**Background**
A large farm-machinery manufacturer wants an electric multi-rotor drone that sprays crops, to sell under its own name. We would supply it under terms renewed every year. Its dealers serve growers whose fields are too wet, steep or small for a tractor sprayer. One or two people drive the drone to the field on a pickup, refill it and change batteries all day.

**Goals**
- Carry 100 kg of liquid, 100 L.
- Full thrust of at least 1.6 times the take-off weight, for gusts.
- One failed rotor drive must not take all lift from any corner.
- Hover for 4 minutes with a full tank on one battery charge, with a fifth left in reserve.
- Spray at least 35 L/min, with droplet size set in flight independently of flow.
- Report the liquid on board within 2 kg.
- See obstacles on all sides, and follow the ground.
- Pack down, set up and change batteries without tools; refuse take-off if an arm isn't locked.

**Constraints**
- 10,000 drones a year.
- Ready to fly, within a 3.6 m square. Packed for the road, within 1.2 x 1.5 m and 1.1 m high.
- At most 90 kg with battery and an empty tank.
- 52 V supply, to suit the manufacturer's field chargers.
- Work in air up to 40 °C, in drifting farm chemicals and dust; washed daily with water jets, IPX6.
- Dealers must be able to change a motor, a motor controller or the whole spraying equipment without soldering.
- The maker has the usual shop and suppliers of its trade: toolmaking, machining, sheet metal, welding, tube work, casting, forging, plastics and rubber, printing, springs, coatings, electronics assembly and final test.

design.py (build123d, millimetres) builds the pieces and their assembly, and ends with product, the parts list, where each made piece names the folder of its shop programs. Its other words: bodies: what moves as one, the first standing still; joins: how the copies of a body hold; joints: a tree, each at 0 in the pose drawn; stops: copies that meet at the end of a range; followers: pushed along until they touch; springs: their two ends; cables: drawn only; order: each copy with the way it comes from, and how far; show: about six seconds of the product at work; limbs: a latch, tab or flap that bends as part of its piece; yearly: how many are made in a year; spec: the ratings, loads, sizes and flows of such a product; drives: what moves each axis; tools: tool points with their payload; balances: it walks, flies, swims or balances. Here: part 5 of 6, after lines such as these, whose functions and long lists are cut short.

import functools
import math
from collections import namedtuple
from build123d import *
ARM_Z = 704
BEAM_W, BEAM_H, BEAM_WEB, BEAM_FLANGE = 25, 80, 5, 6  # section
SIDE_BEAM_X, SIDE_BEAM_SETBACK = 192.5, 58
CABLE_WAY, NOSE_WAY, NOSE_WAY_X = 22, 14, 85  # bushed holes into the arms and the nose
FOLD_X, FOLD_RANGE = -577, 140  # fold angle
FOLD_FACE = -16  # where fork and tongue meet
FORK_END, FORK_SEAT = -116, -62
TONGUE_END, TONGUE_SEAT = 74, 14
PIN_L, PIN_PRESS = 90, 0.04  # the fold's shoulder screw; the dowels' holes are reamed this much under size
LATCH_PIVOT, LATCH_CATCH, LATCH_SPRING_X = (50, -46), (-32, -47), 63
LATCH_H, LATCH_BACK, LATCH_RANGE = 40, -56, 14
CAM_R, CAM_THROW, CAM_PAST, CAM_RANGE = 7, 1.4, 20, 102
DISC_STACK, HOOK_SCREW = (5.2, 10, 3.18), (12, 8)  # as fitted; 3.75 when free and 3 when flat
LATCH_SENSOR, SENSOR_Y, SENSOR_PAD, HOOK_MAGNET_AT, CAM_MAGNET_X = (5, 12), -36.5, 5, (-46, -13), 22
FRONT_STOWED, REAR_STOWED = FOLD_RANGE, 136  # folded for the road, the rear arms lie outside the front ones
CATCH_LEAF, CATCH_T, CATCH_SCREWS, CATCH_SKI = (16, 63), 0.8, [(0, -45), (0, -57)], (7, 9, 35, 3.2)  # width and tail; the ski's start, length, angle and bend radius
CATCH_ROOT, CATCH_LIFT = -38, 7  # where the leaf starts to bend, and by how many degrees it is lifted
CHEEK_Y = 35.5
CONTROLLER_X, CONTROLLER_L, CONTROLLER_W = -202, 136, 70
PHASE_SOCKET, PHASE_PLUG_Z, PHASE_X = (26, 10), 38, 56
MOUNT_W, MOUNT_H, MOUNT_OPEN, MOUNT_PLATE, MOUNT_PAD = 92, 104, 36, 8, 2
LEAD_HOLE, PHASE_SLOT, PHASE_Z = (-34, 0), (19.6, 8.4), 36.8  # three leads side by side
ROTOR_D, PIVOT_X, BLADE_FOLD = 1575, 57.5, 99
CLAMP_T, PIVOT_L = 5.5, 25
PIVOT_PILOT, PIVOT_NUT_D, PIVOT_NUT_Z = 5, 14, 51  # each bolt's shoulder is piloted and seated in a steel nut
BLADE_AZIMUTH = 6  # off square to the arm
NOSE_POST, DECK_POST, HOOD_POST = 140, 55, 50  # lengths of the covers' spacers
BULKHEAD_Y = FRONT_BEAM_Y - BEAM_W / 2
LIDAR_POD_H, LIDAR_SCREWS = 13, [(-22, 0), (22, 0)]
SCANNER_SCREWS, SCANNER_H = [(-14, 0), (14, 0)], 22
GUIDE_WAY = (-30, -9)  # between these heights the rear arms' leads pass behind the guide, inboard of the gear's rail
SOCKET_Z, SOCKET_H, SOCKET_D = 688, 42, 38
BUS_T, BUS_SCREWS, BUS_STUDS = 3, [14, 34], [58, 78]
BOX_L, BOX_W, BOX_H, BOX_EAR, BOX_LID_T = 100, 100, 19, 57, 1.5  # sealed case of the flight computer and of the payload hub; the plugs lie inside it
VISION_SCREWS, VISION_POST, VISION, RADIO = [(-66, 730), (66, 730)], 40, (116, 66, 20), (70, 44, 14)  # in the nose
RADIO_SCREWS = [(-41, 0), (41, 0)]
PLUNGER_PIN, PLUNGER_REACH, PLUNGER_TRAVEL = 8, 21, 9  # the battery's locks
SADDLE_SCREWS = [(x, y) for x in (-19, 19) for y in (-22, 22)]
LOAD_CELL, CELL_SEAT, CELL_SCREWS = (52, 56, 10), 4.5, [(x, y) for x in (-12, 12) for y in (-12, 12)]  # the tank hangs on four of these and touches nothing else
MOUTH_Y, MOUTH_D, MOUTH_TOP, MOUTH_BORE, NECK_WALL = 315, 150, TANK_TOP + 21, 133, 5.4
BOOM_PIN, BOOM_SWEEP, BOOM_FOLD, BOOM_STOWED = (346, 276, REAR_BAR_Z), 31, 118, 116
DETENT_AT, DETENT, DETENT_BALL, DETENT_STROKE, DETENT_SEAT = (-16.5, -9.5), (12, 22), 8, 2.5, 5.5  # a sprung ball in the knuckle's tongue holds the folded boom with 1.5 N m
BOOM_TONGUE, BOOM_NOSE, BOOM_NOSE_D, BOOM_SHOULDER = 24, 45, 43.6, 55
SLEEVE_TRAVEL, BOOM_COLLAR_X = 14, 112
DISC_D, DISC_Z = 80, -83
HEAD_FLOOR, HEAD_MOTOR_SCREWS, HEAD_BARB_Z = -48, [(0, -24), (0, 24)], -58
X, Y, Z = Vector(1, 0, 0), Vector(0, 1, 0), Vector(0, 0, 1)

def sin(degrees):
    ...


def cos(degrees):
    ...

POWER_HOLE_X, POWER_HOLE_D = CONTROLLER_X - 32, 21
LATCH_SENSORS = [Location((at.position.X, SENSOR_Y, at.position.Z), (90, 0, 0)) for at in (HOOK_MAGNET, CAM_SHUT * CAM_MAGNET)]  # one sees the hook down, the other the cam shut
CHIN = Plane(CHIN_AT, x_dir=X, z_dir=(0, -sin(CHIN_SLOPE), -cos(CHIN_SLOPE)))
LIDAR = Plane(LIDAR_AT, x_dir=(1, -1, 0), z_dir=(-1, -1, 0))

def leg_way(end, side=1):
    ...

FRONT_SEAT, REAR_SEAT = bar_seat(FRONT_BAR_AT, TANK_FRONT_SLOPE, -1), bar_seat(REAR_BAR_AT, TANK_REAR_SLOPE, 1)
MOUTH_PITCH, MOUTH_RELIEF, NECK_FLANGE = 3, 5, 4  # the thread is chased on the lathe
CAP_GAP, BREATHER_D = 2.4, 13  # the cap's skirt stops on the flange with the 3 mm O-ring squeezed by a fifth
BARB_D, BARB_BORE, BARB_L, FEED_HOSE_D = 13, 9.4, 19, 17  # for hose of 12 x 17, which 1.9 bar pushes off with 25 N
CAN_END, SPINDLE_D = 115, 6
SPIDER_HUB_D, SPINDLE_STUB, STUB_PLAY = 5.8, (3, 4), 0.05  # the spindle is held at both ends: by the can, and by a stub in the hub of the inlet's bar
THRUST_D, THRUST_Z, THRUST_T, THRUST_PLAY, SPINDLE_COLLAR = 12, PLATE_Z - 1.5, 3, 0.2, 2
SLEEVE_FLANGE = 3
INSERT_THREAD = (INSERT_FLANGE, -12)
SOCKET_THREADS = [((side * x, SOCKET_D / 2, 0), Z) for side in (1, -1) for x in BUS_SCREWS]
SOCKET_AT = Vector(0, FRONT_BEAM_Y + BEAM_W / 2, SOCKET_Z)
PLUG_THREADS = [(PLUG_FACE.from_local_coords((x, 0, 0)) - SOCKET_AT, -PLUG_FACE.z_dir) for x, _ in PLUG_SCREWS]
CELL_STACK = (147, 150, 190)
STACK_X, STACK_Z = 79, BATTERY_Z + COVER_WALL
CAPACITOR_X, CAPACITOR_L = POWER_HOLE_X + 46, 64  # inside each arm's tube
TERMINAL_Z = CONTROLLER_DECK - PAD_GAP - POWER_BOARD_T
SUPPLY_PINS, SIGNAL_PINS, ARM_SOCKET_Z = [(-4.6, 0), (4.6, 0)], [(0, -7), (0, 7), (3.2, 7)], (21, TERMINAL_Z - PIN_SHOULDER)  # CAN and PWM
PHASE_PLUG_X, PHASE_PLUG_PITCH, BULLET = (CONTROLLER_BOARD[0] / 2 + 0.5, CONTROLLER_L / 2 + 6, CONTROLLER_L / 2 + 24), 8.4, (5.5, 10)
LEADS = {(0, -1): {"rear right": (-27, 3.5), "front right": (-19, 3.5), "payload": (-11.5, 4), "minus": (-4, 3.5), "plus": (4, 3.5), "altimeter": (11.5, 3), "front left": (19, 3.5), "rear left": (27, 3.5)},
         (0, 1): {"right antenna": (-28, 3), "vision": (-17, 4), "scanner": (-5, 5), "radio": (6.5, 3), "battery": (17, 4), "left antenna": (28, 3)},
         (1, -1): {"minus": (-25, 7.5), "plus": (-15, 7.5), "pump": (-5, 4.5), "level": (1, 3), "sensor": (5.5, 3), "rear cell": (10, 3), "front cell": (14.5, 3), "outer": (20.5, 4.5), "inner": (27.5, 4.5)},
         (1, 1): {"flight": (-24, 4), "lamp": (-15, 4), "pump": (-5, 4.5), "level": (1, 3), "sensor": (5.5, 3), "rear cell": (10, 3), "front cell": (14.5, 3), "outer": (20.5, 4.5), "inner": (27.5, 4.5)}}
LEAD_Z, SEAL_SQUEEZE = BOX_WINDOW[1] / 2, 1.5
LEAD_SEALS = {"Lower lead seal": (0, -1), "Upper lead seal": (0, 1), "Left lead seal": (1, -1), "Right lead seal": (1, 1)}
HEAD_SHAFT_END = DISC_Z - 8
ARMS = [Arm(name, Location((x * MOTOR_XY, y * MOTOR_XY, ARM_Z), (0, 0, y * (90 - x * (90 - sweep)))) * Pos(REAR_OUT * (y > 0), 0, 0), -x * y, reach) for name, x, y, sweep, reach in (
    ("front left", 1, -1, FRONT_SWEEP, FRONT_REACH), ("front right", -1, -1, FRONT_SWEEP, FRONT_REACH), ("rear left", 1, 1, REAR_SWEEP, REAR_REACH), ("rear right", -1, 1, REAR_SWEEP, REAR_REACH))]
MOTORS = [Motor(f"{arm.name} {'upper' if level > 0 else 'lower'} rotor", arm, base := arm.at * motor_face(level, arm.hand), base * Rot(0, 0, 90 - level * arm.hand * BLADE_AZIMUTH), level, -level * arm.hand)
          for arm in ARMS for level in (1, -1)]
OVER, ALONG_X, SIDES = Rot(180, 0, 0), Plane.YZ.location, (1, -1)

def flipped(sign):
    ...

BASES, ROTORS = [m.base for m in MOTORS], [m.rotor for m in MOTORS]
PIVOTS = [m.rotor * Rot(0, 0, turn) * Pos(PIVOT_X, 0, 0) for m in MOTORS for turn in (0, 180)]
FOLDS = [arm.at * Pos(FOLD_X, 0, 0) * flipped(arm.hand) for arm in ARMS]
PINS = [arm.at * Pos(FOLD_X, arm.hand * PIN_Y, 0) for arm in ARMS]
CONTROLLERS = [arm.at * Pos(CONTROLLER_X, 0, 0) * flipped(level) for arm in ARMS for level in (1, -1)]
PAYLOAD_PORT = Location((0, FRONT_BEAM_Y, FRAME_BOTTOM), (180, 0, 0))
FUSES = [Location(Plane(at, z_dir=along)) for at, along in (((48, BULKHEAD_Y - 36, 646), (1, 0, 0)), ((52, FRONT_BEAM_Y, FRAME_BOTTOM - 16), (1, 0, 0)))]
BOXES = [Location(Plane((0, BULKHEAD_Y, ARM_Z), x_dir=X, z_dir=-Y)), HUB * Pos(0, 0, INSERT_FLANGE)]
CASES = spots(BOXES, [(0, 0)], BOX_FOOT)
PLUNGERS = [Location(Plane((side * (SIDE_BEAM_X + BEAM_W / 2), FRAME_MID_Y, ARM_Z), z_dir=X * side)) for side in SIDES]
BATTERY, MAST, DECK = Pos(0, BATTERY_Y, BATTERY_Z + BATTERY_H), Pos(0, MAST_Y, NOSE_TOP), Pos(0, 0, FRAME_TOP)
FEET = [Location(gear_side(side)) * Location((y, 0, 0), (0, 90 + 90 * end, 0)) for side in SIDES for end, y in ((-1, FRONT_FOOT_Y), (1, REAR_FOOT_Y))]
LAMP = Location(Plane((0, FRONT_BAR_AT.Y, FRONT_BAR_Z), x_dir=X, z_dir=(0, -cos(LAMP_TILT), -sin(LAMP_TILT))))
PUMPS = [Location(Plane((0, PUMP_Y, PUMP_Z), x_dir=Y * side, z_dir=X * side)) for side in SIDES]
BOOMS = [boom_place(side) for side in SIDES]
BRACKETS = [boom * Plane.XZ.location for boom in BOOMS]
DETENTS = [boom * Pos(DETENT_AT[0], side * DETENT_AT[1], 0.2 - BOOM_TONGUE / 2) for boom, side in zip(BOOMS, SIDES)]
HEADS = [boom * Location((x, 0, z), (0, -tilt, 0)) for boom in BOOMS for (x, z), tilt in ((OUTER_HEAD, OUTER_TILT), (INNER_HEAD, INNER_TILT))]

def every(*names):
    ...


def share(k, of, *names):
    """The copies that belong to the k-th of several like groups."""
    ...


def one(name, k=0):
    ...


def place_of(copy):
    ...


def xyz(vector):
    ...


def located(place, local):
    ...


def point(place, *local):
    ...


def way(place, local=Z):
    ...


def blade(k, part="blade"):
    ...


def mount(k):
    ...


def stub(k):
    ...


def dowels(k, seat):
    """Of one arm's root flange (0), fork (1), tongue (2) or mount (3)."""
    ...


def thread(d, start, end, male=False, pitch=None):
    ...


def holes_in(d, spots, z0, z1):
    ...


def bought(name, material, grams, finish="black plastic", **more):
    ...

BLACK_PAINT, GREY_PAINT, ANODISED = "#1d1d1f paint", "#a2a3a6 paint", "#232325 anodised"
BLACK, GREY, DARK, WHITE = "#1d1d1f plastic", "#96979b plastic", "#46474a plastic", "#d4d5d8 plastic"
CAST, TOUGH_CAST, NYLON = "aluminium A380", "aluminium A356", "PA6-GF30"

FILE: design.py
MADE = [
    (CAST, GREY_PAINT, ["Motor base", "Motor bell"]),
    (CAST, BLACK_PAINT, ["Blade clamp", "Root flange", "Left mount", "Right mount", "Controller case", "Electronics case", "Tee cap", "Tee body",
                         "Front socket", "Rear socket", "Boom root"]),
    (TOUGH_CAST, BLACK_PAINT, ["Hinge fork", "Hinge tongue"]), ("aluminium 7075-T6", ANODISED, ["Front stub", "Rear stub", "Arm tube", "Boom tube", "Left rail", "Right rail"]),
    ("aluminium 6061-T6", ANODISED, ["Side beam", "Front beam", "Rear beam", "Front corner", "Rear corner", "Front bar", "Rear bar", "Left knuckle", "Right knuckle"]),
    ("aluminium 6061-T6", ANODISED, ["Front leg", "Rear leg", "Skid", "Latch lever"]), ("aluminium 7075-T6", "aluminium", ["Tube doubler"]),
    ("aluminium 6061-T6", "aluminium", ["Bearing spacer"]), ("aluminium 5052-H32", "aluminium", ["Case lid"]), ("alloy steel 42CrMo4", "steel", ["Motor shaft"]), ("copper", "#c8601c paint", ["Bus plate"]),
    ("stainless steel 304", "stainless steel", ["Latch spring", "Sleeve spring"]), ("acetal (POM)", BLACK, ["Blade washer"]), ("silicone", "grey rubber", ["Thermal pad", "Case pad"]),
    (NYLON, "#343436 plastic", ["Left blade", "Right blade", "Left blade skin", "Right blade skin"]),
    ("bolt steel 23MnB4", "zinc steel", ["Pivot nut"]), ("aluminium 5052-H32", "#3a3b3e anodised", ["Side plate"]),
    ("stainless steel 420", "blackened steel", ["Latch cam"]), ("stainless steel 420", "stainless steel", ["Hook shoe"]), ("stainless spring steel 301", "blackened steel", ["Fold catch"]),
    ("foam", "black rubber", ["Controller gasket", "Case gasket"]),
    (NYLON, BLACK, ["Mount cover", "Controller tray", "Blade rest", "Battery guide", "Battery handle", "Foot cap", "Foot body", "Saddle", "Tank cradle", "Lamp housing", "Lamp strap", "Left guard", "Right guard", "Pump cover",
                    "Lock sleeve", "Sleeve collar", "Outer bracket cap", "Outer bracket body", "Inner bracket cap", "Inner bracket body"]),
    ("PP-GF30", BLACK, ["Pump volute", "Pump can", "Head housing", "Head cap", "Spray disc"]), ("PPS-GF40", BLACK, ["Impeller"]), ("PP", BLACK, ["Tank cap", "Fill screen"]),
    ("ASA", GREY, ["Nose shell", "Chin", "Lidar pod", "Shoulder cover", "Rear cover"]), ("ASA", "#838488 plastic", ["Radome", "Mast cap"]),
    ("PC-ABS V0", DARK, ["Battery tub"]), ("PC-ABS V0", GREY, ["Battery lid"]), ("PC", "clear", ["Lamp lens"]), ("HDPE", WHITE, ["Tank", "Filler neck"]), ("HDPE", BLACK, ["Outlet tee"]),
    ("FR4", "green", ["Controller board", "Flight board", "Payload board"]), ("FR4", "black", ["Lamp board"]),
]
LOCKED = " with locking patch"
STANDARD = {
    "ISO4762 M3x8": ["Scanner screw"], "ISO4762 M3x20": ["Lidar screw"], "ISO4762 M4x10": ["Unit screw"], "ISO4762 M4x16 A2": ["Guard screw"], "ISO4762 M4x20 A2": ["Case screw"], "ISO7380 M4x6": ["Pad screw"],
    "ISO4762 M5x10": ["Guide screw"], "ISO4762 M5x12": ["Socket screw", "Bus screw", "Plug screw"], "ISO4762 M6x16": ["Terminal screw"], "ISO7380 M4x10": ["Cover screw"],
    **{size + LOCKED: [name] for size, name in (("ISO4762 M5x12", "Motor screw"), ("ISO4762 M5x16", "Tee screw"), ("ISO4762 M6x90", "Rail screw"), ("ISO4762 M6x20", "Root screw"), ("ISO4762 M6x40", "Frame screw"),
                                                ("ISO7380 M5x35", "Clamp screw"), ("ISO10642 M6x16", "Leg screw"), ("ISO4762 M3x8 A2", "Head motor screw"), ("ISO4762 M4x45 A2", "Tank screw"),
                                                ("ISO4762 M4x16 A2", "Cell screw"), ("ISO7380 M4x8 A2", "Catch screw"), ("ISO4762 M4x12 A2", "Radar screw"))},
    "TAPPING 2.9x6.5": ["Plate screw"], "TAPPING 2.9x9.5": ["Controller board screw", "Controller screw", "Board screw"], "TAPPING 3.5x13": ["Mount cover screw", "Chin screw", "Mast screw", "Head screw"],
    "TAPPING 3.5x16": ["Rest screw", "Collar screw", "Lamp screw", "Bracket screw"], "TAPPING 3.5x25": ["Pump screw"], "TAPPING 4.2x16": ["Handle screw"], "TAPPING 4.2x19": ["Foot screw"],
    "ISO7040 M6": ["Terminal nut"], "ISO7040 M8": ["Hinge nut"], "DIN315 M5": ["Wing nut"], "ISO2338 6x55 hardened": ["Latch pin"], "ISO2338 8x55 hardened": ["Catch pin"], "ISO2338 8x40 A2": ["Boom pin"],
    "ISO2338 5x8 A2": ["Tube dowel"], "ISO2338 6x70 A2": ["Knuckle pin"], "ISO2338 6x12 A2": ["Catch stud"], "MAGNET 3x3": ["Hook magnet", "Cam magnet"], "BEARING 6004": ["Bearing outer ring", "Bearing inner ring"], "ORING 22x2.5": ["Inlet seal"], "ORING 48x2.5": ["Can seal"], "ORING 139x3": ["Cap seal"],
    "ORING 52x2": ["Cover seal"], "ORING 40x2": ["Guard seal"],
}
MAIN_MOTOR, PUMP_MOTOR = "frameless outrunner motor 155 x 16, 52 V 4000 W, 60 rpm/V", "frameless inrunner motor 51 x 26, 52 V 200 W, rotor sealed in a welded 316 sheath"
HEAD_MOTOR, SCANNER_MOTOR = "brushless motor 54 x 34 with driver, IP67, 52 V 150 W, 0.2 N m, up to 15000 rpm", "hollow-shaft gimbal motor 40 with driver and slip ring, 12 V 5 W"
CONNECTOR, LIDAR_UNIT = "blade power connector with signal pins, 60 V 500 A", "lidar 65 x 65, 12 V 7 W"
PLUNGER = "index plunger M12 x 1.5 with spring and rest position, pin 8"
BALL_PLUNGER = "ball plunger M12 x 1.5 x 22 with spring, ball 8, stroke 2.5, 60 to 105 N" + LOCKED
WELD_BOSS = "closed spin-weld boss in HDPE with moulded-in blind inserts M4"
PAYLOAD_CONNECTOR = "sealed, keyed and latching connector with two poles of 80 V 40 A and three signal poles"
UNITS = {
    "Stator": bought(MAIN_MOTOR, "electrical steel and copper", 1010, "#2a2523 paint"), "Magnet ring": bought(MAIN_MOTOR, "steel and neodymium", 440, GREY_PAINT),
    "Bearing circlip": bought("circlip DIN 472 42 x 1.75", "spring steel", 5, "blackened steel", flexible=True), "Shaft circlip": bought("circlip DIN 471 20 x 1.2", "spring steel", 1.5, "blackened steel", flexible=True),
    "Blade bush": bought("plain bush 10 x 12 x 13", "phosphor bronze", 4, "bronze"), "Hinge bush": bought("flanged plain bush 10 x 12 x 10", "phosphor bronze", 4, "bronze"),
    **{name: bought(f"shoulder screw ISO 7379 10 x {length}, M8, class 12.9, zinc flake{lock}", "alloy steel 42CrMo4", grams, "zinc steel", threads=[thread(8, (0, 0, -length), (0, 0, -length - 13), True)])
       for name, length, grams, lock in (("Blade bolt", PIVOT_L + PIVOT_PILOT, 33, LOCKED), ("Hinge pin", PIN_L, 70, ""))},
    **{name: bought(f"hexagon spacer M4 x {length}, male-female", "aluminium 6061-T6", round(length * 0.115), "aluminium", threads=[thread(4, (0, 0, 0), (0, 0, -6), True), *holes_in(4, [(0, 0)], length, length - 12)])
       for name, length in (("Nose spacer", NOSE_POST), ("Deck spacer", DECK_POST), ("Hood spacer", HOOD_POST), ("Vision spacer", VISION_POST))},
    "Wave washer": bought("wave spring washer 10.5 x 20 x 0.3, free height 2, 60 N at 1.2", "stainless spring steel 301", 0.6, "stainless steel"),
    "Latch sensor": bought("sealed Hall switch 5 x 12 in a through lead, 5 V 0.02 W", "PBT-GF30", 0.5),
    "Disc spring stack": bought("stack of six disc springs DIN 2093 A 10 in three pairs, free height 3.75, 660 N at 3.18", "stainless spring steel 301", 1.4, "stainless steel"),
    "Hook screw": bought("set screw ISO 4026 M12 x 1.5 x 8" + LOCKED, "stainless steel 316", 5, "stainless steel", threads=[thread(HOOK_SCREW[0], (0, 0, 0), (0, 0, -HOOK_SCREW[1]), True)]),
    "Arm socket": bought("rubber-moulded push-in socket 21 with brass contacts, two poles of 80 V 150 A and three signal poles", "rubber EPDM", 22, "black rubber"),
    "Phase socket": bought("rubber-moulded three-pole socket for bullets 5.5, with brass contacts, 80 V 100 A, 200 A for seconds", "rubber EPDM", 11, "black rubber"),
    "Phase plug": bought("rubber-moulded single-pole bullet plug 5.5 with a brass contact, 80 V 100 A, 200 A for seconds", "rubber EPDM", 3.5, "black rubber"),
    **{name: bought(f"split cable seal 66 x 11 for {len(LEADS[at])} leads", "rubber EPDM", 6, "black rubber") for name, at in LEAD_SEALS.items()},
    "Plunger body": bought(PLUNGER, "stainless steel 303", 12, "stainless steel", threads=[thread(12, (0, 0, 0), (0, 0, -10), True)]), "Plunger pin": bought(PLUNGER, "stainless steel 303", 26),
    "Detent body": bought(BALL_PLUNGER, "stainless steel 303", 11, "stainless steel", threads=[thread(DETENT[0], (0, 0, DETENT[1]), (0, 0, 0), True)]),
    "Detent ball": bought(BALL_PLUNGER, "stainless steel 420", 2, "stainless steel"),
    "Power button": bought("sealed snap-in push button 19 with charge lamps, 5 V 0.1 W", "PC", 8),
    "Vision computer": bought("sealed vision computer, five camera ports and Ethernet, 12 V 10 W", "aluminium", 190, "aluminium", threads=holes_in(4, RADIO_SCREWS, VISION[2], VISION[2] - 9)),
    "Radio": bought("sealed command and video radio, 2.4 and 5.8 GHz, 5 V 5 W", "aluminium", 55, "aluminium"),
    "Radio antenna": bought("dipole antenna 2.4 and 5.8 GHz on an M5 stud", "PC", 9, threads=[thread(5, (0, 0, 0), (0, 0, -8), True)]),
    "Load cell": bought("sealed two-axis load cell 52 x 56 x 10, 100 kg, 300 kg safe, with CAN, 12 V 0.3 W", "aluminium 7075-T6", 70, ANODISED, threads=holes_in(4, SADDLE_SCREWS, 0, LOAD_CELL[2] - 1)),
    "Thrust ring": bought("thrust washer 6 x 12 x 3", "carbon graphite", 0.5), "Hose ferrule": bought("crimp ferrule 14 x 12", "stainless steel 316", 2, "blackened steel"),
    "Hose clamp": bought("stepless ear clamp 16.6 to 19.8", "stainless steel 316", 2, "blackened steel"), "Hose end": bought("spray hose 12 x 17, 10 bar", "rubber EPDM", 2, "black rubber"),
    "Pump gland": bought("snap-in elbow cable gland for a hole 12, moulded onto a lead 4.5, IP67", "rubber EPDM", 4, "black rubber"),
    "Lamp gland": bought("snap-in cable gland for a hole 6, moulded onto a lead 4, IP67", "rubber EPDM", 0.3, "black rubber"),
    "Battery socket": bought(CONNECTOR + ", socket", "PBT-GF30 V0 and copper", 330, threads=[thread(5, at, Vector(at) + along * 11) for at, along in SOCKET_THREADS]),
    "Battery plug": bought(CONNECTOR + ", plug", "PBT-GF30 V0 and copper", 300, threads=[thread(5, at, at + along * 12) for at, along in PLUG_THREADS]),
    "Payload socket": bought(PAYLOAD_CONNECTOR + ", flanged socket", "PA6-GF30 V0 and copper", 32), "Payload plug": bought(PAYLOAD_CONNECTOR + ", elbow plug", "PA6-GF30 V0 and copper", 36),
    "Cell stack": bought("potted stack of 7 lithium-ion pouch cells, 26 V 41 Ah, with thermistors", "lithium-ion cells", 6100, "aluminium"),
    "Terminal boot": bought("terminal boot 20 x 20 for a lead 17, 1000 V, flame-retardant", "silicone", 5, "black rubber"),
    "Battery manager": bought("potted battery protection unit, 14 cells, 60 V 500 A, with fuse, precharge, power switch, stop input and CAN", "aluminium and FR4", 560, "aluminium"),
    "Bus capacitor": bought("potted pack of 36 polymer-hybrid capacitors with terminal studs, 53 x 64, 3600 uF 80 V, 120 A ripple", "aluminium and resin", 190),
    "Computer fuse": bought("sealed in-line fuse holder with fuse, 80 V 3 A", "PA6 and copper", 8), "Payload fuse": bought("sealed in-line fuse holder with fuse, 80 V 30 A", "PA6 and copper", 16),
    "Antenna": bought("RTK helix antenna 38 x 29, 5 V 0.2 W", "ASA", 25, "#77787c plastic", threads=holes_in(4, [(0, 0)], 0, 9)),
    "Lidar": bought(LIDAR_UNIT, "aluminium", 215, GREY_PAINT, threads=holes_in(3, LIDAR_SCREWS, 0, 8)), "Lidar dome": bought(LIDAR_UNIT, "glass", 50, "#202428 plastic"),
    "Pilot camera": bought("camera module with M12 lens, 5 V 1.5 W", "aluminium and glass", 22), "Mast camera": bought("fisheye camera module, 5 V 0.6 W", "aluminium and glass", 5),
    "Downward radar": bought("radar altimeter module 60 GHz, 5 V 2 W", "FR4", 20), "Radar head": bought("phased-array radar module 24 GHz, 12 V 10 W", "FR4 and aluminium", 180, "aluminium"),
    "Scanner stator": bought(SCANNER_MOTOR, "aluminium and copper", 55, threads=holes_in(3, SCANNER_SCREWS, 0, 7)),
    "Scanner rotor": bought(SCANNER_MOTOR, "aluminium and steel", 40, threads=holes_in(3, SCANNER_SCREWS, SCANNER_H, SCANNER_H - 7)),
    "Rear radar": bought("sealed radar unit 60 GHz with a flange for two M4, 12 V 4 W", "PBT-GF30", 170),
    "Flow meter": bought("two-channel electromagnetic flow meter with barbs 13 and a double tube clip, 20 L/min, 12 V 2 W", "PP-GF30", 240),
    "Level sensor": bought("optical level sensor with snap-in seal, 12 V 0.1 W", "PPSU", 6), "Breather": bought("snap-in umbrella breather, bore 10", "PP", 3),
    "Case vent": bought("snap-in pressure vent with an ePTFE membrane and a seal, for a hole 6.4, IP67", "PBT-GF30", 0.6),
    "Valve": bought("solenoid valve with bleed tap, 52 V 5 W, bore 7", "PP-GF30", 70),
    "Cell boss": bought(WELD_BOSS, "HDPE", 16, WHITE), "Tank boss": bought(WELD_BOSS, "HDPE", 1.6, WHITE),
    "Tank insert": bought(WELD_BOSS, "stainless steel 316", 4, "stainless steel", threads=holes_in(4, [(0, 0)], *INSERT_THREAD)),
    "Corner bush": bought("push-in cable bush 22 x 13", "PA6", 1), "Beam bush": bought("push-in cable bush 14 x 25", "PA6", 1),
    **dict.fromkeys(("Lead grommet", "Motor grommet"), bought("oblong grommet 20 x 8.5", "rubber EPDM", 0.2, "black rubber")),
    "Cable clip": bought("tube clip 35 with two cable eyes", "PA6", 6),
    **dict.fromkeys(("Hose coupling", "Coupling elbow"), bought("swivel elbow with two barbs 13 and a tube clip 35", "PP", 7)),
    "Hose tee": bought("Y barb 10 with a tube clip 22", "PP", 8),
    "Pump stator": bought(PUMP_MOTOR, "electrical steel and copper", 195, "steel"), "Pump magnet": bought(PUMP_MOTOR, "stainless steel 316 and neodymium", 82, "stainless steel"),
    "Pump spindle": bought(f"ground headed pin {SPINDLE_D} x 58, head {THRUST_D} x {SPINDLE_COLLAR} with a stub {SPINDLE_STUB[0]} x {SPINDLE_STUB[1]}, knurled to 6.25 for 8 at its tip", "stainless steel 316", 15, "stainless steel"),
    "Head stator": bought(HEAD_MOTOR, "aluminium and copper", 125, threads=holes_in(3, HEAD_MOTOR_SCREWS, HEAD_FLOOR, HEAD_FLOOR + 8)),
    "Head rotor": bought(HEAD_MOTOR, "stainless steel 316", 85, "stainless steel", threads=[thread(5, (0, 0, DISC_Z), (0, 0, HEAD_SHAFT_END), True)]),
    "Shaft seal": bought("lip seal 8 x 14 x 4", "rubber FKM", 1, "black rubber"),
}
O_RINGS = ("Inlet seal", "Can seal", "Cap seal", "Cover seal", "Guard seal")
BRIGHT = ("Clamp screw", "Bearing outer ring", "Bearing inner ring", *O_RINGS, "Latch pin", "Catch pin", "Boom pin", "Terminal screw", "Terminal nut", "Bus screw",
          "Head motor screw", "Case screw", "Guard screw", "Tank screw", "Cell screw", "Tube dowel", "Knuckle pin", "Hook magnet", "Cam magnet", "Catch stud", "Pad screw", "Controller screw", "Plate screw", "Radar screw")
PIECES = {**{name: {"folder": name.lower().replace(" ", "_"), "material": material, "finish": finish} for material, finish, names in MADE for name in names},
          **{name: {"bought": size, **({} if name in BRIGHT else {"finish": "blackened steel"})} for size, names in STANDARD.items() for name in names}, **UNITS}
for name in O_RINGS:
    PIECES[name].update(material="rubber FKM", finish="black rubber")
PIECES["Fold catch"]["flexible"] = True
MOUTH_THREAD = (-3, -12)  # M150 x 3
PIECES["Filler neck"]["threads"] = [thread(MOUTH_D, *[(0, 0, z) for z in MOUTH_THREAD], True, MOUTH_PITCH)]
PIECES["Tank cap"]["threads"] = [thread(MOUTH_D, *[(0, 0, z - CAP_GAP) for z in MOUTH_THREAD], False, MOUTH_PITCH)]

# ---- What moves as one
SIDE_NAMES = ("left", "right")
DISC_NAMES = [f"{side} {which} disc" for side in SIDE_NAMES for which in ("outer", "inner")]
BLADE_NAMES = [f"{motor.name[:-5]}blade {n}" for motor in MOTORS for n in (1, 2)]
BODIES = {"frame": every("Front beam"), "scanner": every("Scanner rotor", "Radar head") + share(1, 2, "Scanner screw")}
for k, arm in enumerate(ARMS):
    BODIES[f"{arm.name} arm"] = [mount(k)] + share(k, 4, "Hinge tongue", "Hinge bush", "Latch pin", "Latch spring", "Arm tube", "Mount cover", "Mount cover screw", "Controller tray", "Controller case", "Lead grommet",
                                                   "Controller board", "Thermal pad", "Collar screw", "Controller board screw", "Controller screw", "Motor base", "Stator", "Bearing outer ring",
                                                   "Bearing circlip", "Motor screw", "Motor grommet", "Bus capacitor", "Pad screw", "Controller gasket", "Phase plug",
                                                   "Phase socket", "Arm socket", "Side plate", "Plate screw", "Tube doubler", "Fold catch", "Catch screw") + dowels(k, 2) + dowels(k, 3)
    BODIES[f"{arm.name} latch"], BODIES[f"{arm.name} cam"] = share(k, 4, "Latch lever", "Hook shoe", "Disc spring stack", "Hook screw", "Hook magnet"), share(k, 4, "Latch cam", "Cam magnet")
for k, motor in enumerate(MOTORS):
    BODIES[motor.name] = share(k, 8, "Motor bell", "Magnet ring", "Motor shaft", "Bearing inner ring", "Bearing spacer", "Shaft circlip", "Blade clamp", "Clamp screw", "Blade bolt", "Blade washer", "Wave washer", "Pivot nut")
BODIES.update({name: [blade(k), blade(k, "blade skin"), one("Blade bush", k)] for k, name in enumerate(BLADE_NAMES)})
for k, side in enumerate(SIDE_NAMES):
    BODIES[f"{side} boom"] = share(k, 2, "Boom root", "Boom pin", "Sleeve collar", "Sleeve spring", "Boom tube", "Hose tee", "Outer bracket cap", "Outer bracket body", "Inner bracket cap",
                                   "Inner bracket body", "Bracket screw", "Valve", "Head housing", "Head cap", "Head screw", "Head stator", "Head motor screw", "Shaft seal", "Hose ferrule")
    BODIES[f"{side} sleeve"], BODIES[f"{side} impeller"] = [one("Lock sleeve", k)], share(k, 2, "Impeller", "Pump magnet", "Thrust ring")
    BODIES[f"{side} battery lock"], BODIES[f"{side} boom detent"] = [one("Plunger pin", k)], [one("Detent ball", k)]
BODIES.update({name: share(k, 4, "Head rotor", "Spray disc", "Wing nut") for k, name in enumerate(DISC_NAMES)})


def paired(first, second, how):
    """Joins each copy of the longer list to its own of the shorter."""
    a, b = (every(side) if isinstance(side, str) else side for side in (first, second))
    count = max(len(a), len(b))
    return [[a[k * len(a) // count], b[k * len(b) // count], how] for k in range(count)]


STUBS, MOUNTS, KNUCKLES = every("Front stub", "Rear stub"), [mount(k) for k in range(4)], every("Left knuckle", "Right knuckle")
JOINS = [join for how, pairs in {
    "glue": [("Stator", "Motor base"), ("Magnet ring", "Motor bell"), (STUBS, "Root flange"), (STUBS, "Hinge fork"), ("Arm tube", "Hinge tongue"), ("Arm tube", MOUNTS), ("Front leg", "Front socket"),
             ("Rear leg", "Rear socket"), ("Rear leg", KNUCKLES), ("Rear bar", KNUCKLES), ("Battery lid", "Battery tub"), ("Cell stack", "Battery tub"), ("Battery manager", "Cell stack"), ("Mast cap", "Radome"),
             ("Mast camera", "Mast cap"), ("Pilot camera", "Chin"), ("Downward radar", "Chin"), ("Lamp lens", "Lamp housing"), ("Pump magnet", "Impeller"), ("Pump stator", "Pump cover"),
             ("Sleeve collar", "Boom root"), ("Boom tube", "Boom root"), ("Tube doubler", "Arm tube"), ("Bus capacitor", "Arm tube"), ("Left blade skin", "Left blade"), ("Right blade skin", "Right blade"),
             ("Hook magnet", "Latch lever"), ("Cam magnet", "Latch cam"), ("Latch sensor", "Hinge fork"), ("Case gasket", "Case lid"), ("Thrust ring", "Impeller"), ("Case pad", [one("Electronics case")])],
    "press": [("Motor shaft", "Motor bell"), ("Bearing outer ring", "Motor base"), ("Blade bush", [blade(k) for k in range(16)]), ("Hinge bush", "Hinge tongue"), ("Latch pin", "Hinge tongue"),
              ("Catch pin", "Hinge fork"), ("Corner bush", every("Front corner", "Rear corner")), ("Beam bush", "Front beam"), ("Lead grommet", MOUNTS), ("Motor grommet", "Motor base"),
              ("Boom pin", "Boom root"), ("Pump spindle", "Pump can"), ("Shaft seal", "Head housing"), ("Bearing inner ring", "Motor shaft"), ("Pivot nut", "Motor bell"),
              ("Tube dowel", [seat for k in range(4) for seat in (*share(k, 4, "Root flange", "Hinge fork", "Hinge tongue"), mount(k))]), ("Knuckle pin", KNUCKLES), ("Arm socket", "Arm tube"),
              ("Phase socket", "Controller case"), ("Phase plug", "Phase socket"), ("Catch stud", "Hinge fork"), ("Coupling elbow", "Hose coupling"),
              ("Terminal boot", [under for k in range(2) for under in (*[one("Cell stack", k)] * 2, *every("Battery manager") * 2)]),
              ("Hose end", [barb for k in range(2) for barb in (one("Pump volute", k), *every("Flow meter") * 2, *share(k, 2, "Coupling elbow", "Hose coupling"))])],
    "clamp": [("Controller tray", "Arm tube"), ("Blade rest", "Rear stub"), ("Foot cap", "Skid"), ("Foot cap", [one(leg, k) for k in range(2) for leg in ("Front leg", "Rear leg")]), ("Tee cap", "Front leg"),
              ("Tee cap", "Front bar"), ("Saddle", every("Front bar", "Rear bar")), ("Lamp strap", "Front bar"), ("Flow meter", "Rear bar"), ("Cable clip", [one("Front leg")]), ("Hose coupling", "Rear leg"),
              ("Hose tee", "Boom tube"), ("Outer bracket cap", "Boom tube"), ("Inner bracket cap", "Boom tube"),
              *[(part, [one(bracket, k) for k in range(2) for bracket in ("Outer bracket cap", "Inner bracket cap")]) for part in ("Valve", "Head cap")]],
    "weld": [("Outlet tee", "Tank"), ("Filler neck", "Tank"), ("Cell boss", "Tank"), ("Tank boss", "Tank")],  # spin welds
    "snap": [("Battery tub", "Battery guide"), ("Level sensor", "Tank"), ("Breather", "Tank cap"), ("Power button", "Battery lid"), ("Pump gland", "Pump cover"), ("Case vent", "Electronics case"),
             ("Payload plug", "Payload socket"), ("Lamp gland", "Lamp housing")],
    "crimp": [("Hose ferrule", "Head housing"), ("Hose clamp", "Hose end")],
}.items() for pair in pairs for join in paired(*pair, how)]


def hinge(name, on, place, axis=Z, **more):
    return {"name": name, "type": "hinge", "on": on, "moves": name, "at": point(place), "axis": way(place, axis), **more}


def blades_in(k):
    """The angles that lay one arm's four blades along it."""
    return {BLADE_NAMES[2 * m + n]: (90 if n == 0 else -90) + MOTORS[m].level * ARMS[k].hand * BLADE_AZIMUTH for m in (2 * k, 2 * k + 1) for n in (0, 1)}


JOINTS, STOPS, SPRINGS, FOLLOWERS, LIMBS = [hinge("scanner", "frame", MAST)], [], [], [], []
for k, arm in enumerate(ARMS):
    name, latch, cam, catch = (f"{arm.name} {part}" for part in ("arm", "latch", "cam", "catch"))
    JOINTS += [hinge(name, "frame", PINS[k] * flipped(arm.hand), range=[0, FOLD_RANGE], after={cam: CAM_RANGE, latch: LATCH_RANGE, **blades_in(k)}, holds_by=share(k, 4, "Hook shoe", "Latch cam")),
               hinge(latch, name, FOLDS[k] * Pos(*LATCH_PIVOT), range=[0, LATCH_RANGE], after={cam: CAM_RANGE}),
               hinge(cam, "frame", FOLDS[k] * Pos(*LATCH_CATCH), range=[0, CAM_RANGE], holds_by=share(k, 4, "Hook shoe", "Latch cam"))]
    STOPS += [{"joint": name, "at": at, "between": share(k, 4, "Hinge tongue", "Hinge fork")} for at in (0, FOLD_RANGE)]
    STOPS += [{"joint": latch, "at": at, "between": share(k, 4, "Latch lever", "Hinge tongue")} for at in (0, LATCH_RANGE)]
    STOPS += [{"joint": cam, "at": at, "between": share(k, 4, "Latch cam", other)} for at, other in ((0, "Hinge fork"), (CAM_RANGE, "Latch lever"))]
    SPRINGS += [{"copy": one("Latch spring", k), "from": [name, point(FOLDS[k], LATCH_SPRING_X, 2 - CHEEK_Y, 0)], "to": [latch, point(FOLDS[k], LATCH_SPRING_X, LATCH_BACK, 0)]}]
    leaf = place_of(one("Fold catch", k))
    LIMBS += [{"name": catch, "of": one("Fold catch", k), "box": [[-CATCH_LEAF[0], CATCH_ROOT, -1], [CATCH_LEAF[0], 25, 12]], "at": point(leaf, 0, CATCH_ROOT, 0), "axis": way(leaf, X), "range": [0, CATCH_LIFT]}]
    FOLLOWERS += [{"joint": catch, "between": [catch, one("Catch stud", k)], "toward": -1}]
JOINTS += [hinge(motor.name, f"{motor.arm.name} arm", motor.base, Z * motor.level * motor.sense) for motor in MOTORS]
JOINTS += [hinge(name, MOTORS[k // 2].name, PIVOTS[k], range=[-BLADE_FOLD, BLADE_FOLD], holds_by=[one("Blade washer", 2 * k + 1), blade(k, "blade" if MOTORS[k // 2].level > 0 else "blade skin")])
           for k, name in enumerate(BLADE_NAMES)]
STOPS += [{"joint": name, "at": at, "between": [blade(k), one("Blade clamp", k // 2)]} for k, name in enumerate(BLADE_NAMES) for at in (-BLADE_FOLD, BLADE_FOLD)]
for k, side in enumerate(SIDE_NAMES):
    name, sleeve = f"{side} boom", f"{side} sleeve"
    JOINTS += [hinge(name, "frame", BOOMS[k], -Z * SIDES[k], range=[0, BOOM_FOLD], after={sleeve: SLEEVE_TRAVEL}, holds_by=[one("Lock sleeve", k), KNUCKLES[k]]),
               {**hinge(sleeve, name, BOOMS[k], X, range=[0, SLEEVE_TRAVEL]), "type": "slide"}, hinge(f"{side} impeller", "frame", PUMPS[k], -Z),
               {**hinge(f"{side} battery lock", "frame", PLUNGERS[k], range=[0, PLUNGER_TRAVEL], holds_by=share(k, 2, "Plunger pin", "Plunger body")), "type": "slide"},
               {**hinge(f"{name} detent", "frame", DETENTS[k], range=[0, DETENT_STROKE], holds_by=share(k, 2, "Detent ball", "Detent body")), "type": "slide"}]
    FOLLOWERS += [{"joint": f"{name} detent", "between": share(k, 2, "Detent ball", "Boom root"), "toward": -1}]
    STOPS += [{"joint": name, "at": at, "between": [one("Boom root", k), KNUCKLES[k]]} for at in (0, BOOM_FOLD)]
    STOPS += [{"joint": sleeve, "at": at, "between": share(k, 2, "Lock sleeve", other)} for at, other in ((0, "Boom root"), (SLEEVE_TRAVEL, "Sleeve collar"))]
    SPRINGS += [{"copy": one("Sleeve spring", k), "from": [name, point(BOOMS[k], BOOM_COLLAR_X, 0, 0)], "to": [sleeve, point(BOOMS[k], BOOM_SHOULDER + SLEEVE_FLANGE, 0, 0)]}]
JOINTS += [hinge(name, f"{SIDE_NAMES[k // 2]} boom", HEADS[k], -Z) for k, name in enumerate(DISC_NAMES)]  # this way round the wing nuts tighten

RPM = 6  # degrees a second
# At 177 kg each rotor hovers at 1440 rpm and 15 N m; 82 kgf an arm takes 1940 rpm and 29 N m. A disc takes 0.2 N m to throw 10 L/min at 7000 rpm, and runs faster on less.
DRIVES = ([{"joint": motor.name, "by": share(k, 8, "Stator", "Magnet ring"), "rated": 16, "peak": 30, "speed": 3120 * RPM} for k, motor in enumerate(MOTORS)]
          + [{"joint": name, "by": share(k, 4, "Head stator", "Head rotor"), "rated": 0.2, "peak": 0.3, "speed": 15000 * RPM} for k, name in enumerate(DISC_NAMES)]
          + [{"joint": f"{side} impeller", "by": share(k, 2, "Pump stator", "Pump magnet"), "rated": 0.24, "peak": 0.4, "speed": 8000 * RPM} for k, side in enumerate(SIDE_NAMES)]
          + [{"joint": "scanner", "by": every("Scanner stator", "Scanner rotor"), "rated": 0.05, "peak": 0.1, "speed": 900 * RPM}])


# ---- Order of assembly
def put(copies, along=Z, travel=50):
    """Steps that bring copies in along one of their own axes; those that come the same way share a step."""
    steps = {}
    for copy in [copies] if isinstance(copies, str) else copies:
        coming = way(place_of(copy), along)
        steps.setdefault(tuple(round(v, 3) + 0.0 for v in coming), {"put": [], "from": coming, "travel": travel})["put"].append(copy)
    return list(steps.values())


def led(copies, *moves):
    """Steps that lead each copy out of its place by straight moves along its own axes."""
    return [{"put": [copy], "path": [way(place_of(copy), move) for move in moves]} for copy in copies]


def group(name, first, steps):
    return [{"group": name, "steps": [{"put": [first]}, *steps]}]


def bring(name, coming, travel):
    return [{"put": ["@" + name], "from": xyz(coming), "travel": travel}]


def arm_steps(k):
    """Builds two motors and their controllers as units, the outer arm with them, and its stub."""
    arm, steps, own = ARMS[k], [], lambda *names: share(k, 4, *names)
    fitted = [*put(own("Tube doubler"), -Z, 240), *put(own("Arm socket"), Z, 12), *put(own("Bus capacitor"), Z, 160), *put(own("Hinge tongue"), -X, 70), *put(own("Hinge bush"), Z, 15), *put(mount(k), X, 80), *put(dowels(k, 2) + dowels(k, 3), Z, 12),
              *put(own("Lead grommet"), -Z, 6), *put(own("Pad screw"), Z, 10), *put(own("Controller tray"), Z, 45), *put(own("Collar screw"), Z, 20), *put(own("Controller gasket"), Z, 10)]
    for m in (2 * k, 2 * k + 1):
        name, its, out = MOTORS[m].name[:-6], lambda *names: share(m, 8, *names), way(BASES[m])
        bearings = [{"put": [one("Bearing outer ring", b), one("Bearing inner ring", b)], "from": out, "travel": 50} for b in (2 * m, 2 * m + 1)]
        steps += group(f"{name} controller", one("Controller case", m), [*put(its("Thermal pad"), -Z, 20), *put(its("Controller board"), Z, 20), *put(its("Controller board screw"), Z, 20)])
        steps += group(f"{name} bell", one("Motor bell", m), [*put(its("Pivot nut"), -Z, 30), *put(its("Magnet ring"), -Z, 20), *put(its("Motor shaft"), Z, 75)])
        steps += group(f"{name} motor", one("Motor base", m), [*put(its("Motor grommet"), -Z, 6), *put(its("Stator")), bearings[0], *put(its("Bearing spacer")), bearings[1], *put(its("Bearing circlip"), Z, 10),
                                                               *put(its("Motor screw")), *bring(f"{name} bell", out, 60), *put(its("Shaft circlip"), -Z, 10)])
        fitted += [*bring(f"{name} controller", way(CONTROLLERS[m]), 30), *put(its("Side plate"), Z, 10), *put(its("Controller screw", "Plate screw"), Z, 15), *put(its("Phase socket"), X, 14),
                   *bring(f"{name} motor", out, 20), *put(its("Phase plug"), Z, 14)]
    fitted += [*put(own("Mount cover"), Z, 20), *put(own("Mount cover screw"), Z, 25), *put(own("Fold catch"), Z, 10), *put(own("Catch screw"), Z, 12)]
    rest = [*put(one("Blade rest", k - 2), Z, 260), *put(one("Rest screw", k - 2), Z, 15)] if k > 1 else []
    return (steps + group(f"{arm.name} arm", one("Arm tube", k), fitted) + group(f"{arm.name} stub", stub(k), [*put(own("Root flange"), -Z, 60), *put(dowels(k, 0), Z, 20), *rest])
            + group(f"{arm.name} cam", one("Latch cam", k), put(own("Cam magnet"), -Z, 6))
            + group(f"{arm.name} fork", one("Hinge fork", k), [*put(own("Latch sensor"), Z, 16), *bring(f"{arm.name} cam", way(FOLDS[k], -Y), 30), *put(own("Catch pin"), Z, 70), *put(own("Catch stud"), Z, 15)])
            + group(f"{arm.name} latch", one("Latch lever", k), put(own("Hook magnet"), -Z, 6)))

def arm_fitting(k):
    arm, own = ARMS[k], lambda *names: share(k, 4, *names)
    return [*bring(f"{arm.name} stub", way(arm.at, X), 40), *put(own("Root screw"), Z, 25), *bring(f"{arm.name} fork", way(arm.at, X), 70), *put(dowels(k, 1), Z, 12),
            *bring(f"{arm.name} arm", way(arm.at, X), 50), *put(own("Hinge pin"), Z, 110), *put(own("Hinge nut"), Z, 20), *put(own("Latch spring"), Z, 20),
            {"put": [f"@{arm.name} latch"], "path": [way(FOLDS[k], move) for move in ((-1, 0, 0), (0, -30, 0))]}, *put(own("Latch pin"), Z, 70),
            *put(own("Hook shoe"), Z, 20), *put(own("Disc spring stack"), Z, 15), *put(own("Hook screw"), Z, 12)]


def blade_fitting(m):
    its, out = lambda *names: share(m, 8, *names), way(BASES[m])
    return [*[step for k in (2 * m, 2 * m + 1) for step in group(BLADE_NAMES[k], blade(k), [*put(blade(k, "blade skin"), -Z, 30), *put(one("Blade bush", k), Z, 20)])], *put(its("Blade washer")[::2], Z, 10),
            *bring(BLADE_NAMES[2 * m], out, 20), *bring(BLADE_NAMES[2 * m + 1], out, 20), *put(its("Blade washer")[1::2], Z, 10), *put(its("Wave washer"), Z, 10), *put(its("Blade clamp"), Z, 30), *put(its("Blade bolt", "Clamp screw"), Z, 45)]


def side_steps(k):
    """Builds one side's landing gear, pump and boom."""
    side, own = SIDE_NAMES[k], lambda *names: share(k, 2, *names)
    up = {end: xyz(leg_way(end, SIDES[k])) for end in (-1, 1)}
    steps = group(f"{side} gear", one("Skid", k), [
        *put(own("Foot body"), -Z, 30), *[{"put": [one(leg, k)], "from": way(FEET[2 * k + n]), "travel": 40} for n, leg in enumerate(("Front leg", "Rear leg"))], *put(own("Foot cap"), Z, 30), *put(own("Foot screw"), Z, 25),
        {"put": [KNUCKLES[k]], "from": up[1], "travel": 450}, *put(own("Knuckle pin"), Z, 80), {"put": own("Detent body", "Detent ball"), "from": [0, 0, -1], "travel": 30},
        *put(own("Hose coupling", "Coupling elbow") + every("Cable clip") * (k == 0), Z, 340), *put(own("Front socket", "Rear socket"), Z, 80),
        *put(every("Left rail", "Right rail")[k], Z, 20), *put(own("Leg screw"), Z, 20), *put(own("Tee body"), -Z, 25), *put(own("Tee cap"), Z, 25), *put(own("Tee screw"), Z, 20)])
    steps += group(f"{side} impeller", one("Impeller", k), [*put(own("Pump magnet"), Z, 36), *put(own("Thrust ring"), -Z, 20), *put(own("Pump spindle"), -Z, 72)])
    steps += group(f"{side} pump", one("Pump can", k), [*bring(f"{side} impeller", way(PUMPS[k], -Z), 60), *put(own("Can seal"), -Z, 25), *put(own("Pump volute"), -Z, 30),
                                                        *put(own("Inlet seal"), -Z, 10), *put(own("Guard seal"), Z, 52), *put(every("Left guard", "Right guard")[k], Z, 70), *put(own("Cover seal"), Z, 52),
                                                        *bring(f"{side} pump cover", way(PUMPS[k]), 52), *put(own("Pump screw"), Z, 30)])
    steps = group(f"{side} pump cover", one("Pump cover", k), [*put(own("Pump gland"), Z, 10), *put(own("Pump stator"), -Z, 36)]) + steps
    inward, fitted = way(BRACKETS[k]), []
    for h in (2 * k, 2 * k + 1):
        its = lambda *names: share(h, 4, *names)
        steps += group(f"{DISC_NAMES[h]} head", one("Head housing", h), [
            {"put": its("Head stator", "Head rotor"), "from": way(HEADS[h]), "travel": 100}, *put(its("Head motor screw"), Z, 15), *put(its("Shaft seal"), -Z, 35), *put(its("Head cap"), Z, 10),
            *put(its("Head screw"), Z, 15), *put(its("Spray disc"), -Z, 30), *put(its("Wing nut"), Z, 20), *put(its("Hose ferrule"), -X, 15)])
        fitted += [*bring(f"{DISC_NAMES[h]} head", inward, 60), {"put": its("Valve"), "from": inward, "travel": 40}]
    return steps + group(f"{side} boom", one("Boom root", k), [
        *put(own("Lock sleeve"), Z, 100), *put(own("Sleeve spring"), Z, 70), *put(own("Sleeve collar"), Z, 20), *put(own("Boom tube"), Z, 70), *put(own("Hose tee"), Z, 320),
        *put(own("Outer bracket body", "Inner bracket body"), -Z, 25), *fitted, *put(own("Outer bracket cap", "Inner bracket cap"), Z, 25), *put(own("Bracket screw"), Z, 35)])


def case_steps(k, name, board):
    return group(name, one("Electronics case", k), [*put(one("Case vent", k), Z, 10), *put(every("Case pad") * (k == 0), Z, 20), *put(every(board), Z, 20), *put(every("Board screw")[4 * k:4 * k + 4], Z, 20), *put(every(*LEAD_SEALS)[2 * k:2 * k + 2], -Z, 15)])


def case_fitting(k, name):
    return [*put(one("Case lid", k), Z, 10), *put(one("Case gasket", k), Z, 10), *bring(name, way(BOXES[k]), 20), *put(share(k, 2, "Case screw"), Z, 20)]


COVER_SCREWS = every("Cover screw")
ORDER = [
    *[step for k in range(4) for step in arm_steps(k)], *side_steps(0), *side_steps(1), *case_steps(0, "flight computer", "Flight board"), *case_steps(1, "payload hub", "Payload board"),
    *group("lamp", one("Lamp housing"), [*put(every("Lamp gland"), Z, 10), *put(every("Lamp board"), Z, 20), *put(every("Board screw")[8:], Z, 20), *put(every("Lamp lens"), Z, 10)]),
    *group("front bar", one("Front bar"), [*bring("lamp", way(LAMP, -Z), 30), *put(every("Lamp strap"), Z, 30), *put(every("Lamp screw"), Z, 20)]),
    *group("rear bar", one("Flow meter"), put(every("Rear bar"), Z, 320)),
    *group("radar", one("Radar head"), [{"put": every("Scanner stator", "Scanner rotor"), "from": [0, 0, -1], "travel": 20}, *put(share(1, 2, "Scanner screw"), Z, 15)]),
    *group("mast cap", one("Mast cap"), put(every("Mast camera"), -Z, 12)),
    *group("chin", one("Chin"), [*led(every("Pilot camera"), (0, 0, -14), (0, 40, 0)), *put(every("Downward radar"), -Z, 40)]),
    *group("nose", one("Nose shell"), [*bring("radar", Z, 10), *put(share(0, 2, "Scanner screw"), Z, 15), *put(every("Radome"), Z, 150), *put(every("Mast screw"), Z, 20), *bring("mast cap", Z, 15),
                                       *bring("chin", CHIN.z_dir, 10), *put(every("Chin screw"), Z, 20), *put(every("Lidar pod"), Z, 10), {"put": every("Lidar", "Lidar dome"), "from": xyz(LIDAR.z_dir), "travel": 10},
                                       *put(every("Lidar screw"), Z, 25)]),
    *group("shoulder cover", one("Shoulder cover"), [*put(every("Antenna"), Z, 10), *put(COVER_SCREWS[8:], Z, 15)]),
    *group("socket", one("Battery socket"), [*put(every("Bus plate"), -Z, 10), *put(every("Bus screw", "Terminal screw", "Terminal nut")[:8], Z, 20), *put(every("Terminal nut"), Z, 20)]),
    *group("battery", one("Battery tub"), [*put(every("Battery plug"), -Y, 10), *put(every("Plug screw"), Z, 15), *put(every("Cell stack"), Z, 270), *put(every("Battery manager"), Z, 80), *put(every("Terminal boot"), Z, 55),
                                           *put(every("Battery lid"), Z, 10), *put(every("Power button"), Z, 25), *put(every("Battery handle"), Z, 10), *put(every("Handle screw"), Z, 25)]),
    *group("airframe", one("Front beam"), [
        *[{"put": copies, "from": [0, 0, 1], "travel": 90} for copies in (every("Front corner"), every("Side beam"), every("Rear corner"), every("Rear beam"))], *put(every("Frame screw"), Z, 42),
        *put(every("Corner bush"), -Z, 16), *put(every("Beam bush"), Z, 28),
        *put(every("Battery guide"), Z, 10), *put(every("Guide screw"), Z, 25), *bring("socket", Y, 10), *put(every("Socket screw"), Z, 15), *case_fitting(0, "flight computer"),
        *put(every("Payload socket"), Z, 10),
        *put(every("Nose spacer", "Deck spacer", "Hood spacer", "Vision spacer", "Radio antenna"), Z, 10), *put(every("Vision computer"), Z, 10), *put(every("Radio"), Z, 10), *put(every("Unit screw"), Z, 15),
        {"put": every("Computer fuse", "Payload fuse"), "from": [0, 0, -1], "travel": 30},
        *[step for k in range(4) for step in arm_fitting(k)],
        *bring("shoulder cover", Z, 70), *put(every("Rear cover"), Z, 70), *put(COVER_SCREWS[4:8], Z, 15), *bring("nose", -Y, 200), *put(COVER_SCREWS[:4], Z, 40)]),
    {"put": every("Tank")}, *put(every("Cell boss", "Tank boss", "Tank insert"), Z, 20), *put(every("Level sensor"), Z, 15), *put(every("Outlet tee"), -Z, 10), *put(every("Filler neck"), Z, 10), *case_fitting(1, "payload hub"),
    *put(every("Rear radar"), Z, 10), *put(every("Radar screw"), Z, 15), *put(every("Tank cradle"), -Z, 10), *put(every("Load cell"), -Z, 10), *put(every("Cell screw"), Z, 20),
    *put(every("Saddle")[::2], -Z, 10), *bring("front bar", -FRONT_SEAT.z_dir, 40), *bring("rear bar", -REAR_SEAT.z_dir, 40),
    *[step for k, clamp in enumerate(every("Saddle")[1::2]) for step in led([clamp], (0, 0, 18), (-60 * SIDES[k % 2], 0, 0), (0, 0, 40))], *put(every("Tank screw"), Z, 60),
    *[step for k, side in enumerate(SIDE_NAMES) for step in (
        *bring(f"{side} pump", X * SIDES[k], 60), *put(share(k, 2, "Guard screw"), Z, 15), *bring(f"{side} gear", X * SIDES[k], 60), *put(share(k, 2, "Hose end"), Z, BARB_L + 1), *put(share(k, 2, "Hose clamp"), Z, BARB_L),
        *bring(f"{side} boom", way(BOOMS[k], X), 80), *put(one("Boom pin", k), Z, 50))],
    *bring("airframe", Z, 200), *put(every("Rail screw"), Z, 95), *led(every("Payload plug"), (0, 0, 75), (0, 250, 0)),
    *put(every("Fill screen"), Z, 90), *put(every("Cap seal"), Z, 10), *put(every("Tank cap"), Z, 30), *put(every("Breather"), Z, 15),
    *[step for m in range(8) for step in blade_fitting(m)], *bring("battery", Z, 300),
    *[{"put": share(k, 2, "Plunger body", "Plunger pin"), "from": way(at), "travel": 50} for k, at in enumerate(PLUNGERS)],
]

BLADES_STOWED, ROTORS_STOWED, TURNS = 93, {(-1, 1): 16, (-1, -1): -6, (1, 1): -12, (1, -1): 13}, 1440  # rotors by end and level
SPUN = [motor.name for motor in MOTORS] + DISC_NAMES + [f"{side} impeller" for side in SIDE_NAMES] + ["scanner"]
FREED = {**{f"{arm.name} cam": CAM_RANGE for arm in ARMS}, **{f"{side} sleeve": SLEEVE_TRAVEL for side in SIDE_NAMES}, **{name: BLADES_STOWED * SIDES[k % 2] for k, name in enumerate(BLADE_NAMES)},
         **{motor.name: TURNS + ROTORS_STOWED[1 if motor.arm in ARMS[2:] else -1, motor.level] for motor in MOTORS}}
SHOW = [{"light": True, "seconds": 0.3}, {"move": dict.fromkeys(SPUN, TURNS), "seconds": 3.2, "steady": True}, {"move": FREED, "seconds": 1},
        {"move": {f"{arm.name} latch": LATCH_RANGE for arm in ARMS}, "seconds": 0.3},
        {"move": {**{f"{arm.name} arm": FRONT_STOWED if arm in ARMS[:2] else REAR_STOWED / 3 for arm in ARMS}, **{f"{side} boom": BOOM_STOWED for side in SIDE_NAMES}}, "seconds": 1},
        {"move": {f"{arm.name} arm": REAR_STOWED for arm in ARMS[2:]}, "seconds": 1}]

# ---- Cables and hoses
# Supply: the battery gives 52 V, 500 A steadily and 1000 A for seconds, through leads of 120 mm2, its protection unit (fuse, precharge, power switch), the plug, the socket and both bus plates (plus on the left).
# Stop circuit: the button on the battery's lid opens the power switch, and so does the flight board's STOP line through the connector's signal pins, on the pilot's command by radio. CAN on the same pins tells charge and heat.
# Each arm: plus and minus of 25 mm2 to the studs of its capacitor pack (67 A of ripple in hover, 117 at full thrust), and from there 16 mm2 to each controller's socket; 50 A a board in hover, 134 A for seconds.
# The arms' own CAN bus, a PWM line for each controller to fall back on, 5 V and the latch signal run beside them, through two Hall switches in series: a raised hook or an open cam bars take-off.
# The leads lie coiled in the outer tube, which gives 85 mm for the 55 that the fold takes.
# Each motor: three phase leads of 10 mm2, each with its plug (95 A in hover, 180 A for seconds) on its controller board, which senses the rotor from the windings and limits the current by shunts in parallel pairs; no brake, no encoder.
# Flight board: 52 V, 1.2 A from the bus plates through a 3 A fuse. Its 12 V, 4 A rail feeds scanner, radar and vision computer, which feeds and reads the five cameras and the lidar and gives the pilot's video to the radio;
# its 5 V, 3 A rail feeds the radio, the downward radar and, through resettable fuses, both RTK antennas and the latch switches. A second CAN bus serves payload, battery, scanner and altimeter.
# Payload board: 52 V, 20 A from the bus plates through a 30 A fuse and the payload's connector, and down the left front leg; CAN through the same connector and down the tank's front.
# Its two inverters feed the pumps (4 A each). One cable to each atomizer
# carries its supply (3 A), its speed signal and the switched lead of its valve (0.1 A), which loops on from the head. Its 12 V, 3 A rail feeds the lamp and,
# through a resettable fuse, level sensors, flow meter (two pulse lines), rear radar and the four load cells; radar and cells are on a third CAN bus, which ends at this board.
# Liquid: sump, outlet tee, pump, flow meter, leg coupling, boom tee, valve, head, disc.
WORLD, SHEATH, RED, HOSE, PIN = Location(), "black rubber", "#a01c1c rubber", "#e4e6e6 rubber", "brass"
PHASE_PITCH = 5.6
BOX_PLUG_Y, BOX_PLUG_Z, COIL = 30, 9, (19, -490, 117, 7)  # the coil's radius, start, pitch and quarter turns


def cable(d, finish, *runs):
    """runs: (body, place, points in its coordinates). A point may carry its direction; otherwise the cable runs on smoothly."""
    spots = [(body, located(place, p[:3]), Vector(way(place, p[3:])) if len(p) > 3 else None) for body, place, points in runs for p in points]
    steps = [(b[1] - a[1]) for a, b in zip(spots, spots[1:])]
    smooth = [steps[0], *(a.normalized() * b.length + b.normalized() * a.length for a, b in zip(steps, steps[1:])), steps[-1]]
    return {"d": d, "finish": finish, "through": [[body, [round(v, 1) for v in at], [round(v, 3) for v in (given or on).normalized()]] for (body, at, given), on in zip(spots, smooth)]}


def fixed(side, *points):
    """A run on the frame, given for the left side."""
    return "frame", WORLD, [(side * p[0], *p[1:3], *((side * p[3], *p[4:]) if len(p) > 3 else ())) for p in points]


def coiled(hand, turn):
    """The slack in the outer tube, from that angle about its axis."""
    r, start, pitch, quarters = COIL
    return [(start + pitch * n / 4, hand * r * cos(a), r * sin(a), pitch / math.tau, -hand * r * sin(a), r * cos(a)) for n in range(quarters + 1) for a in [turn + 90 * n]]


def into_stub(k, across, up):
    arm = ARMS[k]
    return "frame", arm.at, [(along - arm.reach, arm.hand * across, up, 1, 0, 0) for along in (-76, -40)]


def from_stud(pole, side, stud, up):
    """From a bus plate's stud to one side of the socket; a lead to the far side passes beneath it."""
    x, y = pole * side * BUS_STUDS[stud], SOCKET_AT.Y + SOCKET_D / 2
    if pole == side:
        return [(x + 4, y + up, SOCKET_Z + 4 + 9 * (1 - stud), 1, 0, 0)]
    return [(x + 3, y + up, SOCKET_Z - 14, 1, 0, -0.8), (0, y + up + 5 * pole, 659 + 8.5 * stud, 1, 0, 0), (75, y + up + 5 * pole, 652 + 8.5 * stud, 1, 0, 0)]


def plug(box, edge, name):
    """From a socket of the flight board (0) or the payload board (1), and out through its hole in the seal."""
    x = LEADS[box, edge][name][0]
    return "frame", CASES[box], [(x, edge * y, z, 0, edge, 0) for y, z in ((BOX_PLUG_Y, BOX_PLUG_Z), (BOX_W / 2 - 5, LEAD_Z), (BOX_W / 2 + 3, LEAD_Z))]


def lead(box, edge, name, *runs, finish=SHEATH):
    return cable(LEADS[box, edge][name][1], finish, plug(box, edge, name), *runs)


def fuse(k):
    return "frame", FUSES[k], [(0, 0, z, 0, 0, 1) for z in (-17, 17)]


def through_beam(side, turn, *before):
    """From the flight computer through the front beam; the leads lie in a ring, this one at that angle."""
    x, z = NOSE_WAY_X + 4 * cos(turn), ARM_Z + 4 * sin(turn)
    return fixed(side, *before, (x, BULKHEAD_Y - 2, z, 0, 1, 0), (x, BULKHEAD_Y + BEAM_W + 1, z, 0, 1, 0))


CABLES = []
for k, arm in enumerate(ARMS):
    side, rear, body, hand = SIDES[k % 2], k > 1, f"{arm.name} arm", arm.hand
    along_beam = lambda up, dip, x=SIDE_BEAM_X - BEAM_W / 2 - 4.6: [(132, -195, dip + 14), (163, -181, dip + 1), (x, -154, dip, 0, 1, 0), *[(x, y, ARM_Z + GUIDE_WAY[0] + up, 0, 1, 0) for y in (-116, -14)],
                                                                    (156, 14, 672 + up), (132, 32, 684 + up)] * rear  # under the corner's cheek, and behind the battery's guide
    foot, top = ARM_SOCKET_Z
    for pole, finish, (x, _) in zip(SIDES, (RED, SHEATH), SUPPLY_PINS):
        supply = from_stud(pole, side, int(rear), 6 if rear else -4) + along_beam(12.4 + 4.1 * pole, 654.8 + 4.3 * pole)
        fold = lambda along: (FOLD_X + along, hand * 14, 4.3 * pole, 1, 0, 0)
        CABLES += [cable(8, finish, fixed(side, *supply), into_stub(k, 0, 4.3 * pole), ("frame", arm.at, [fold(FORK_SEAT)]),
                         (body, arm.at, [fold(TONGUE_SEAT + 14), *coiled(hand, 90 * pole), (POWER_HOLE_X, hand * pole * 19, 0, 1, 0, 0), (CAPACITOR_X, hand * pole * 15, 0, 1, 0, 0)]))]
        for level, controller in zip((1, -1), CONTROLLERS[2 * k:]):
            CABLES += [cable(6.5, finish, (body, arm.at, [(CAPACITOR_X, hand * pole * 7.5, level * 3.3, -1, 0, 0), (POWER_HOLE_X + x + 18, hand * pole * 6.5, level * 3.3, -1, 0, 0), *[(POWER_HOLE_X + x, 0, level * z, 0, 0, level) for z in (foot, top - 12)]])),
                       cable(4.8, PIN, (body, controller, [(POWER_HOLE_X - CONTROLLER_X + x, 0, z) for z in (top - 12, TERMINAL_Z)]))]
    sensor = lambda n, x, heading: ("frame", FOLDS[k] * LATCH_SENSORS[n], [(x, 0, -LATCH_SENSOR[1], 0, 0, -heading)])
    CABLES += [lead(0, -1, arm.name, through_beam(side, 0 - 72 * rear, (40 + 4 * rear, BULKHEAD_Y - 20, 634 + 5 * rear), (80 + 4 * rear, BULKHEAD_Y - 26, 678)), fixed(side, (108, -196, 706 - 22 * rear), *along_beam(2.2, 644)),
                    into_stub(k, -7, 0), ("frame", FOLDS[k], [(FORK_SEAT - 12, -8, 12, 1, 0, 0)]), sensor(1, -1, -1)),
               cable(3.5, SHEATH, sensor(1, 1, 1), ("frame", FOLDS[k], [(-50, -10, 1.5, 0, 0, -1)]), sensor(0, -1, -1)),
               cable(3.5, SHEATH, sensor(0, 1, 1), ("frame", FOLDS[k], [(FOLD_FACE - 6, 6, 0, 1, 0, 0)]),
                     (body, arm.at, [(FOLD_X + TONGUE_SEAT + 14, hand * 6, 0, 1, 0, 0), *coiled(hand, 0), (POWER_HOLE_X - 26, hand * 7, -6), (POWER_HOLE_X, hand * 7, foot, 0, 0, 1)])),
               cable(3, SHEATH, (body, arm.at, [(POWER_HOLE_X, -hand * 7, level * foot) for level in (1, -1)]))]
    for m in (2 * k, 2 * k + 1):
        edge = -MOUNT_W / 2 - 1 - 3 * MOTORS[m].level - CONTROLLER_X
        CABLES += [cable(0.9, PIN, (body, CONTROLLERS[m], [(POWER_HOLE_X - CONTROLLER_X + x, y, z) for z in (top - 7, TERMINAL_Z)])) for x, y in SIGNAL_PINS]
        for n in (-1, 0, 1):
            y, wide = n * PHASE_PITCH, n * PHASE_PLUG_PITCH
            CABLES += [cable(4, PIN, (body, CONTROLLERS[m], [(PHASE_X, wide, TERMINAL_Z - 2), (PHASE_PLUG_X[0], wide, PHASE_PLUG_Z)])),
                       cable(5.2, SHEATH, (body, CONTROLLERS[m], [(PHASE_PLUG_X[2], wide, PHASE_PLUG_Z, 1, 0, 0), (118, (y + wide) / 2, 42, 1, 0, 0), (edge, y, PHASE_Z, 1, 0, 0), (edge + 5, y, PHASE_Z, 1, 0, 0)]),
                             (body, BASES[m], [(LEAD_HOLE[0], y, -2, 0, 0, 1), (LEAD_HOLE[0], y, 26, 0, 0, 1), (-50, y, 42.5, -1, 0, 0), (-61.5, y, 41.5, -1, 0, 0)]))]

STUD_Y, MANAGER_TOP = SOCKET_AT.Y + SOCKET_D / 2, STACK_Z + CELL_STACK[2] + 8
to_port = lambda *spot: ("frame", PAYLOAD_PORT, [spot])
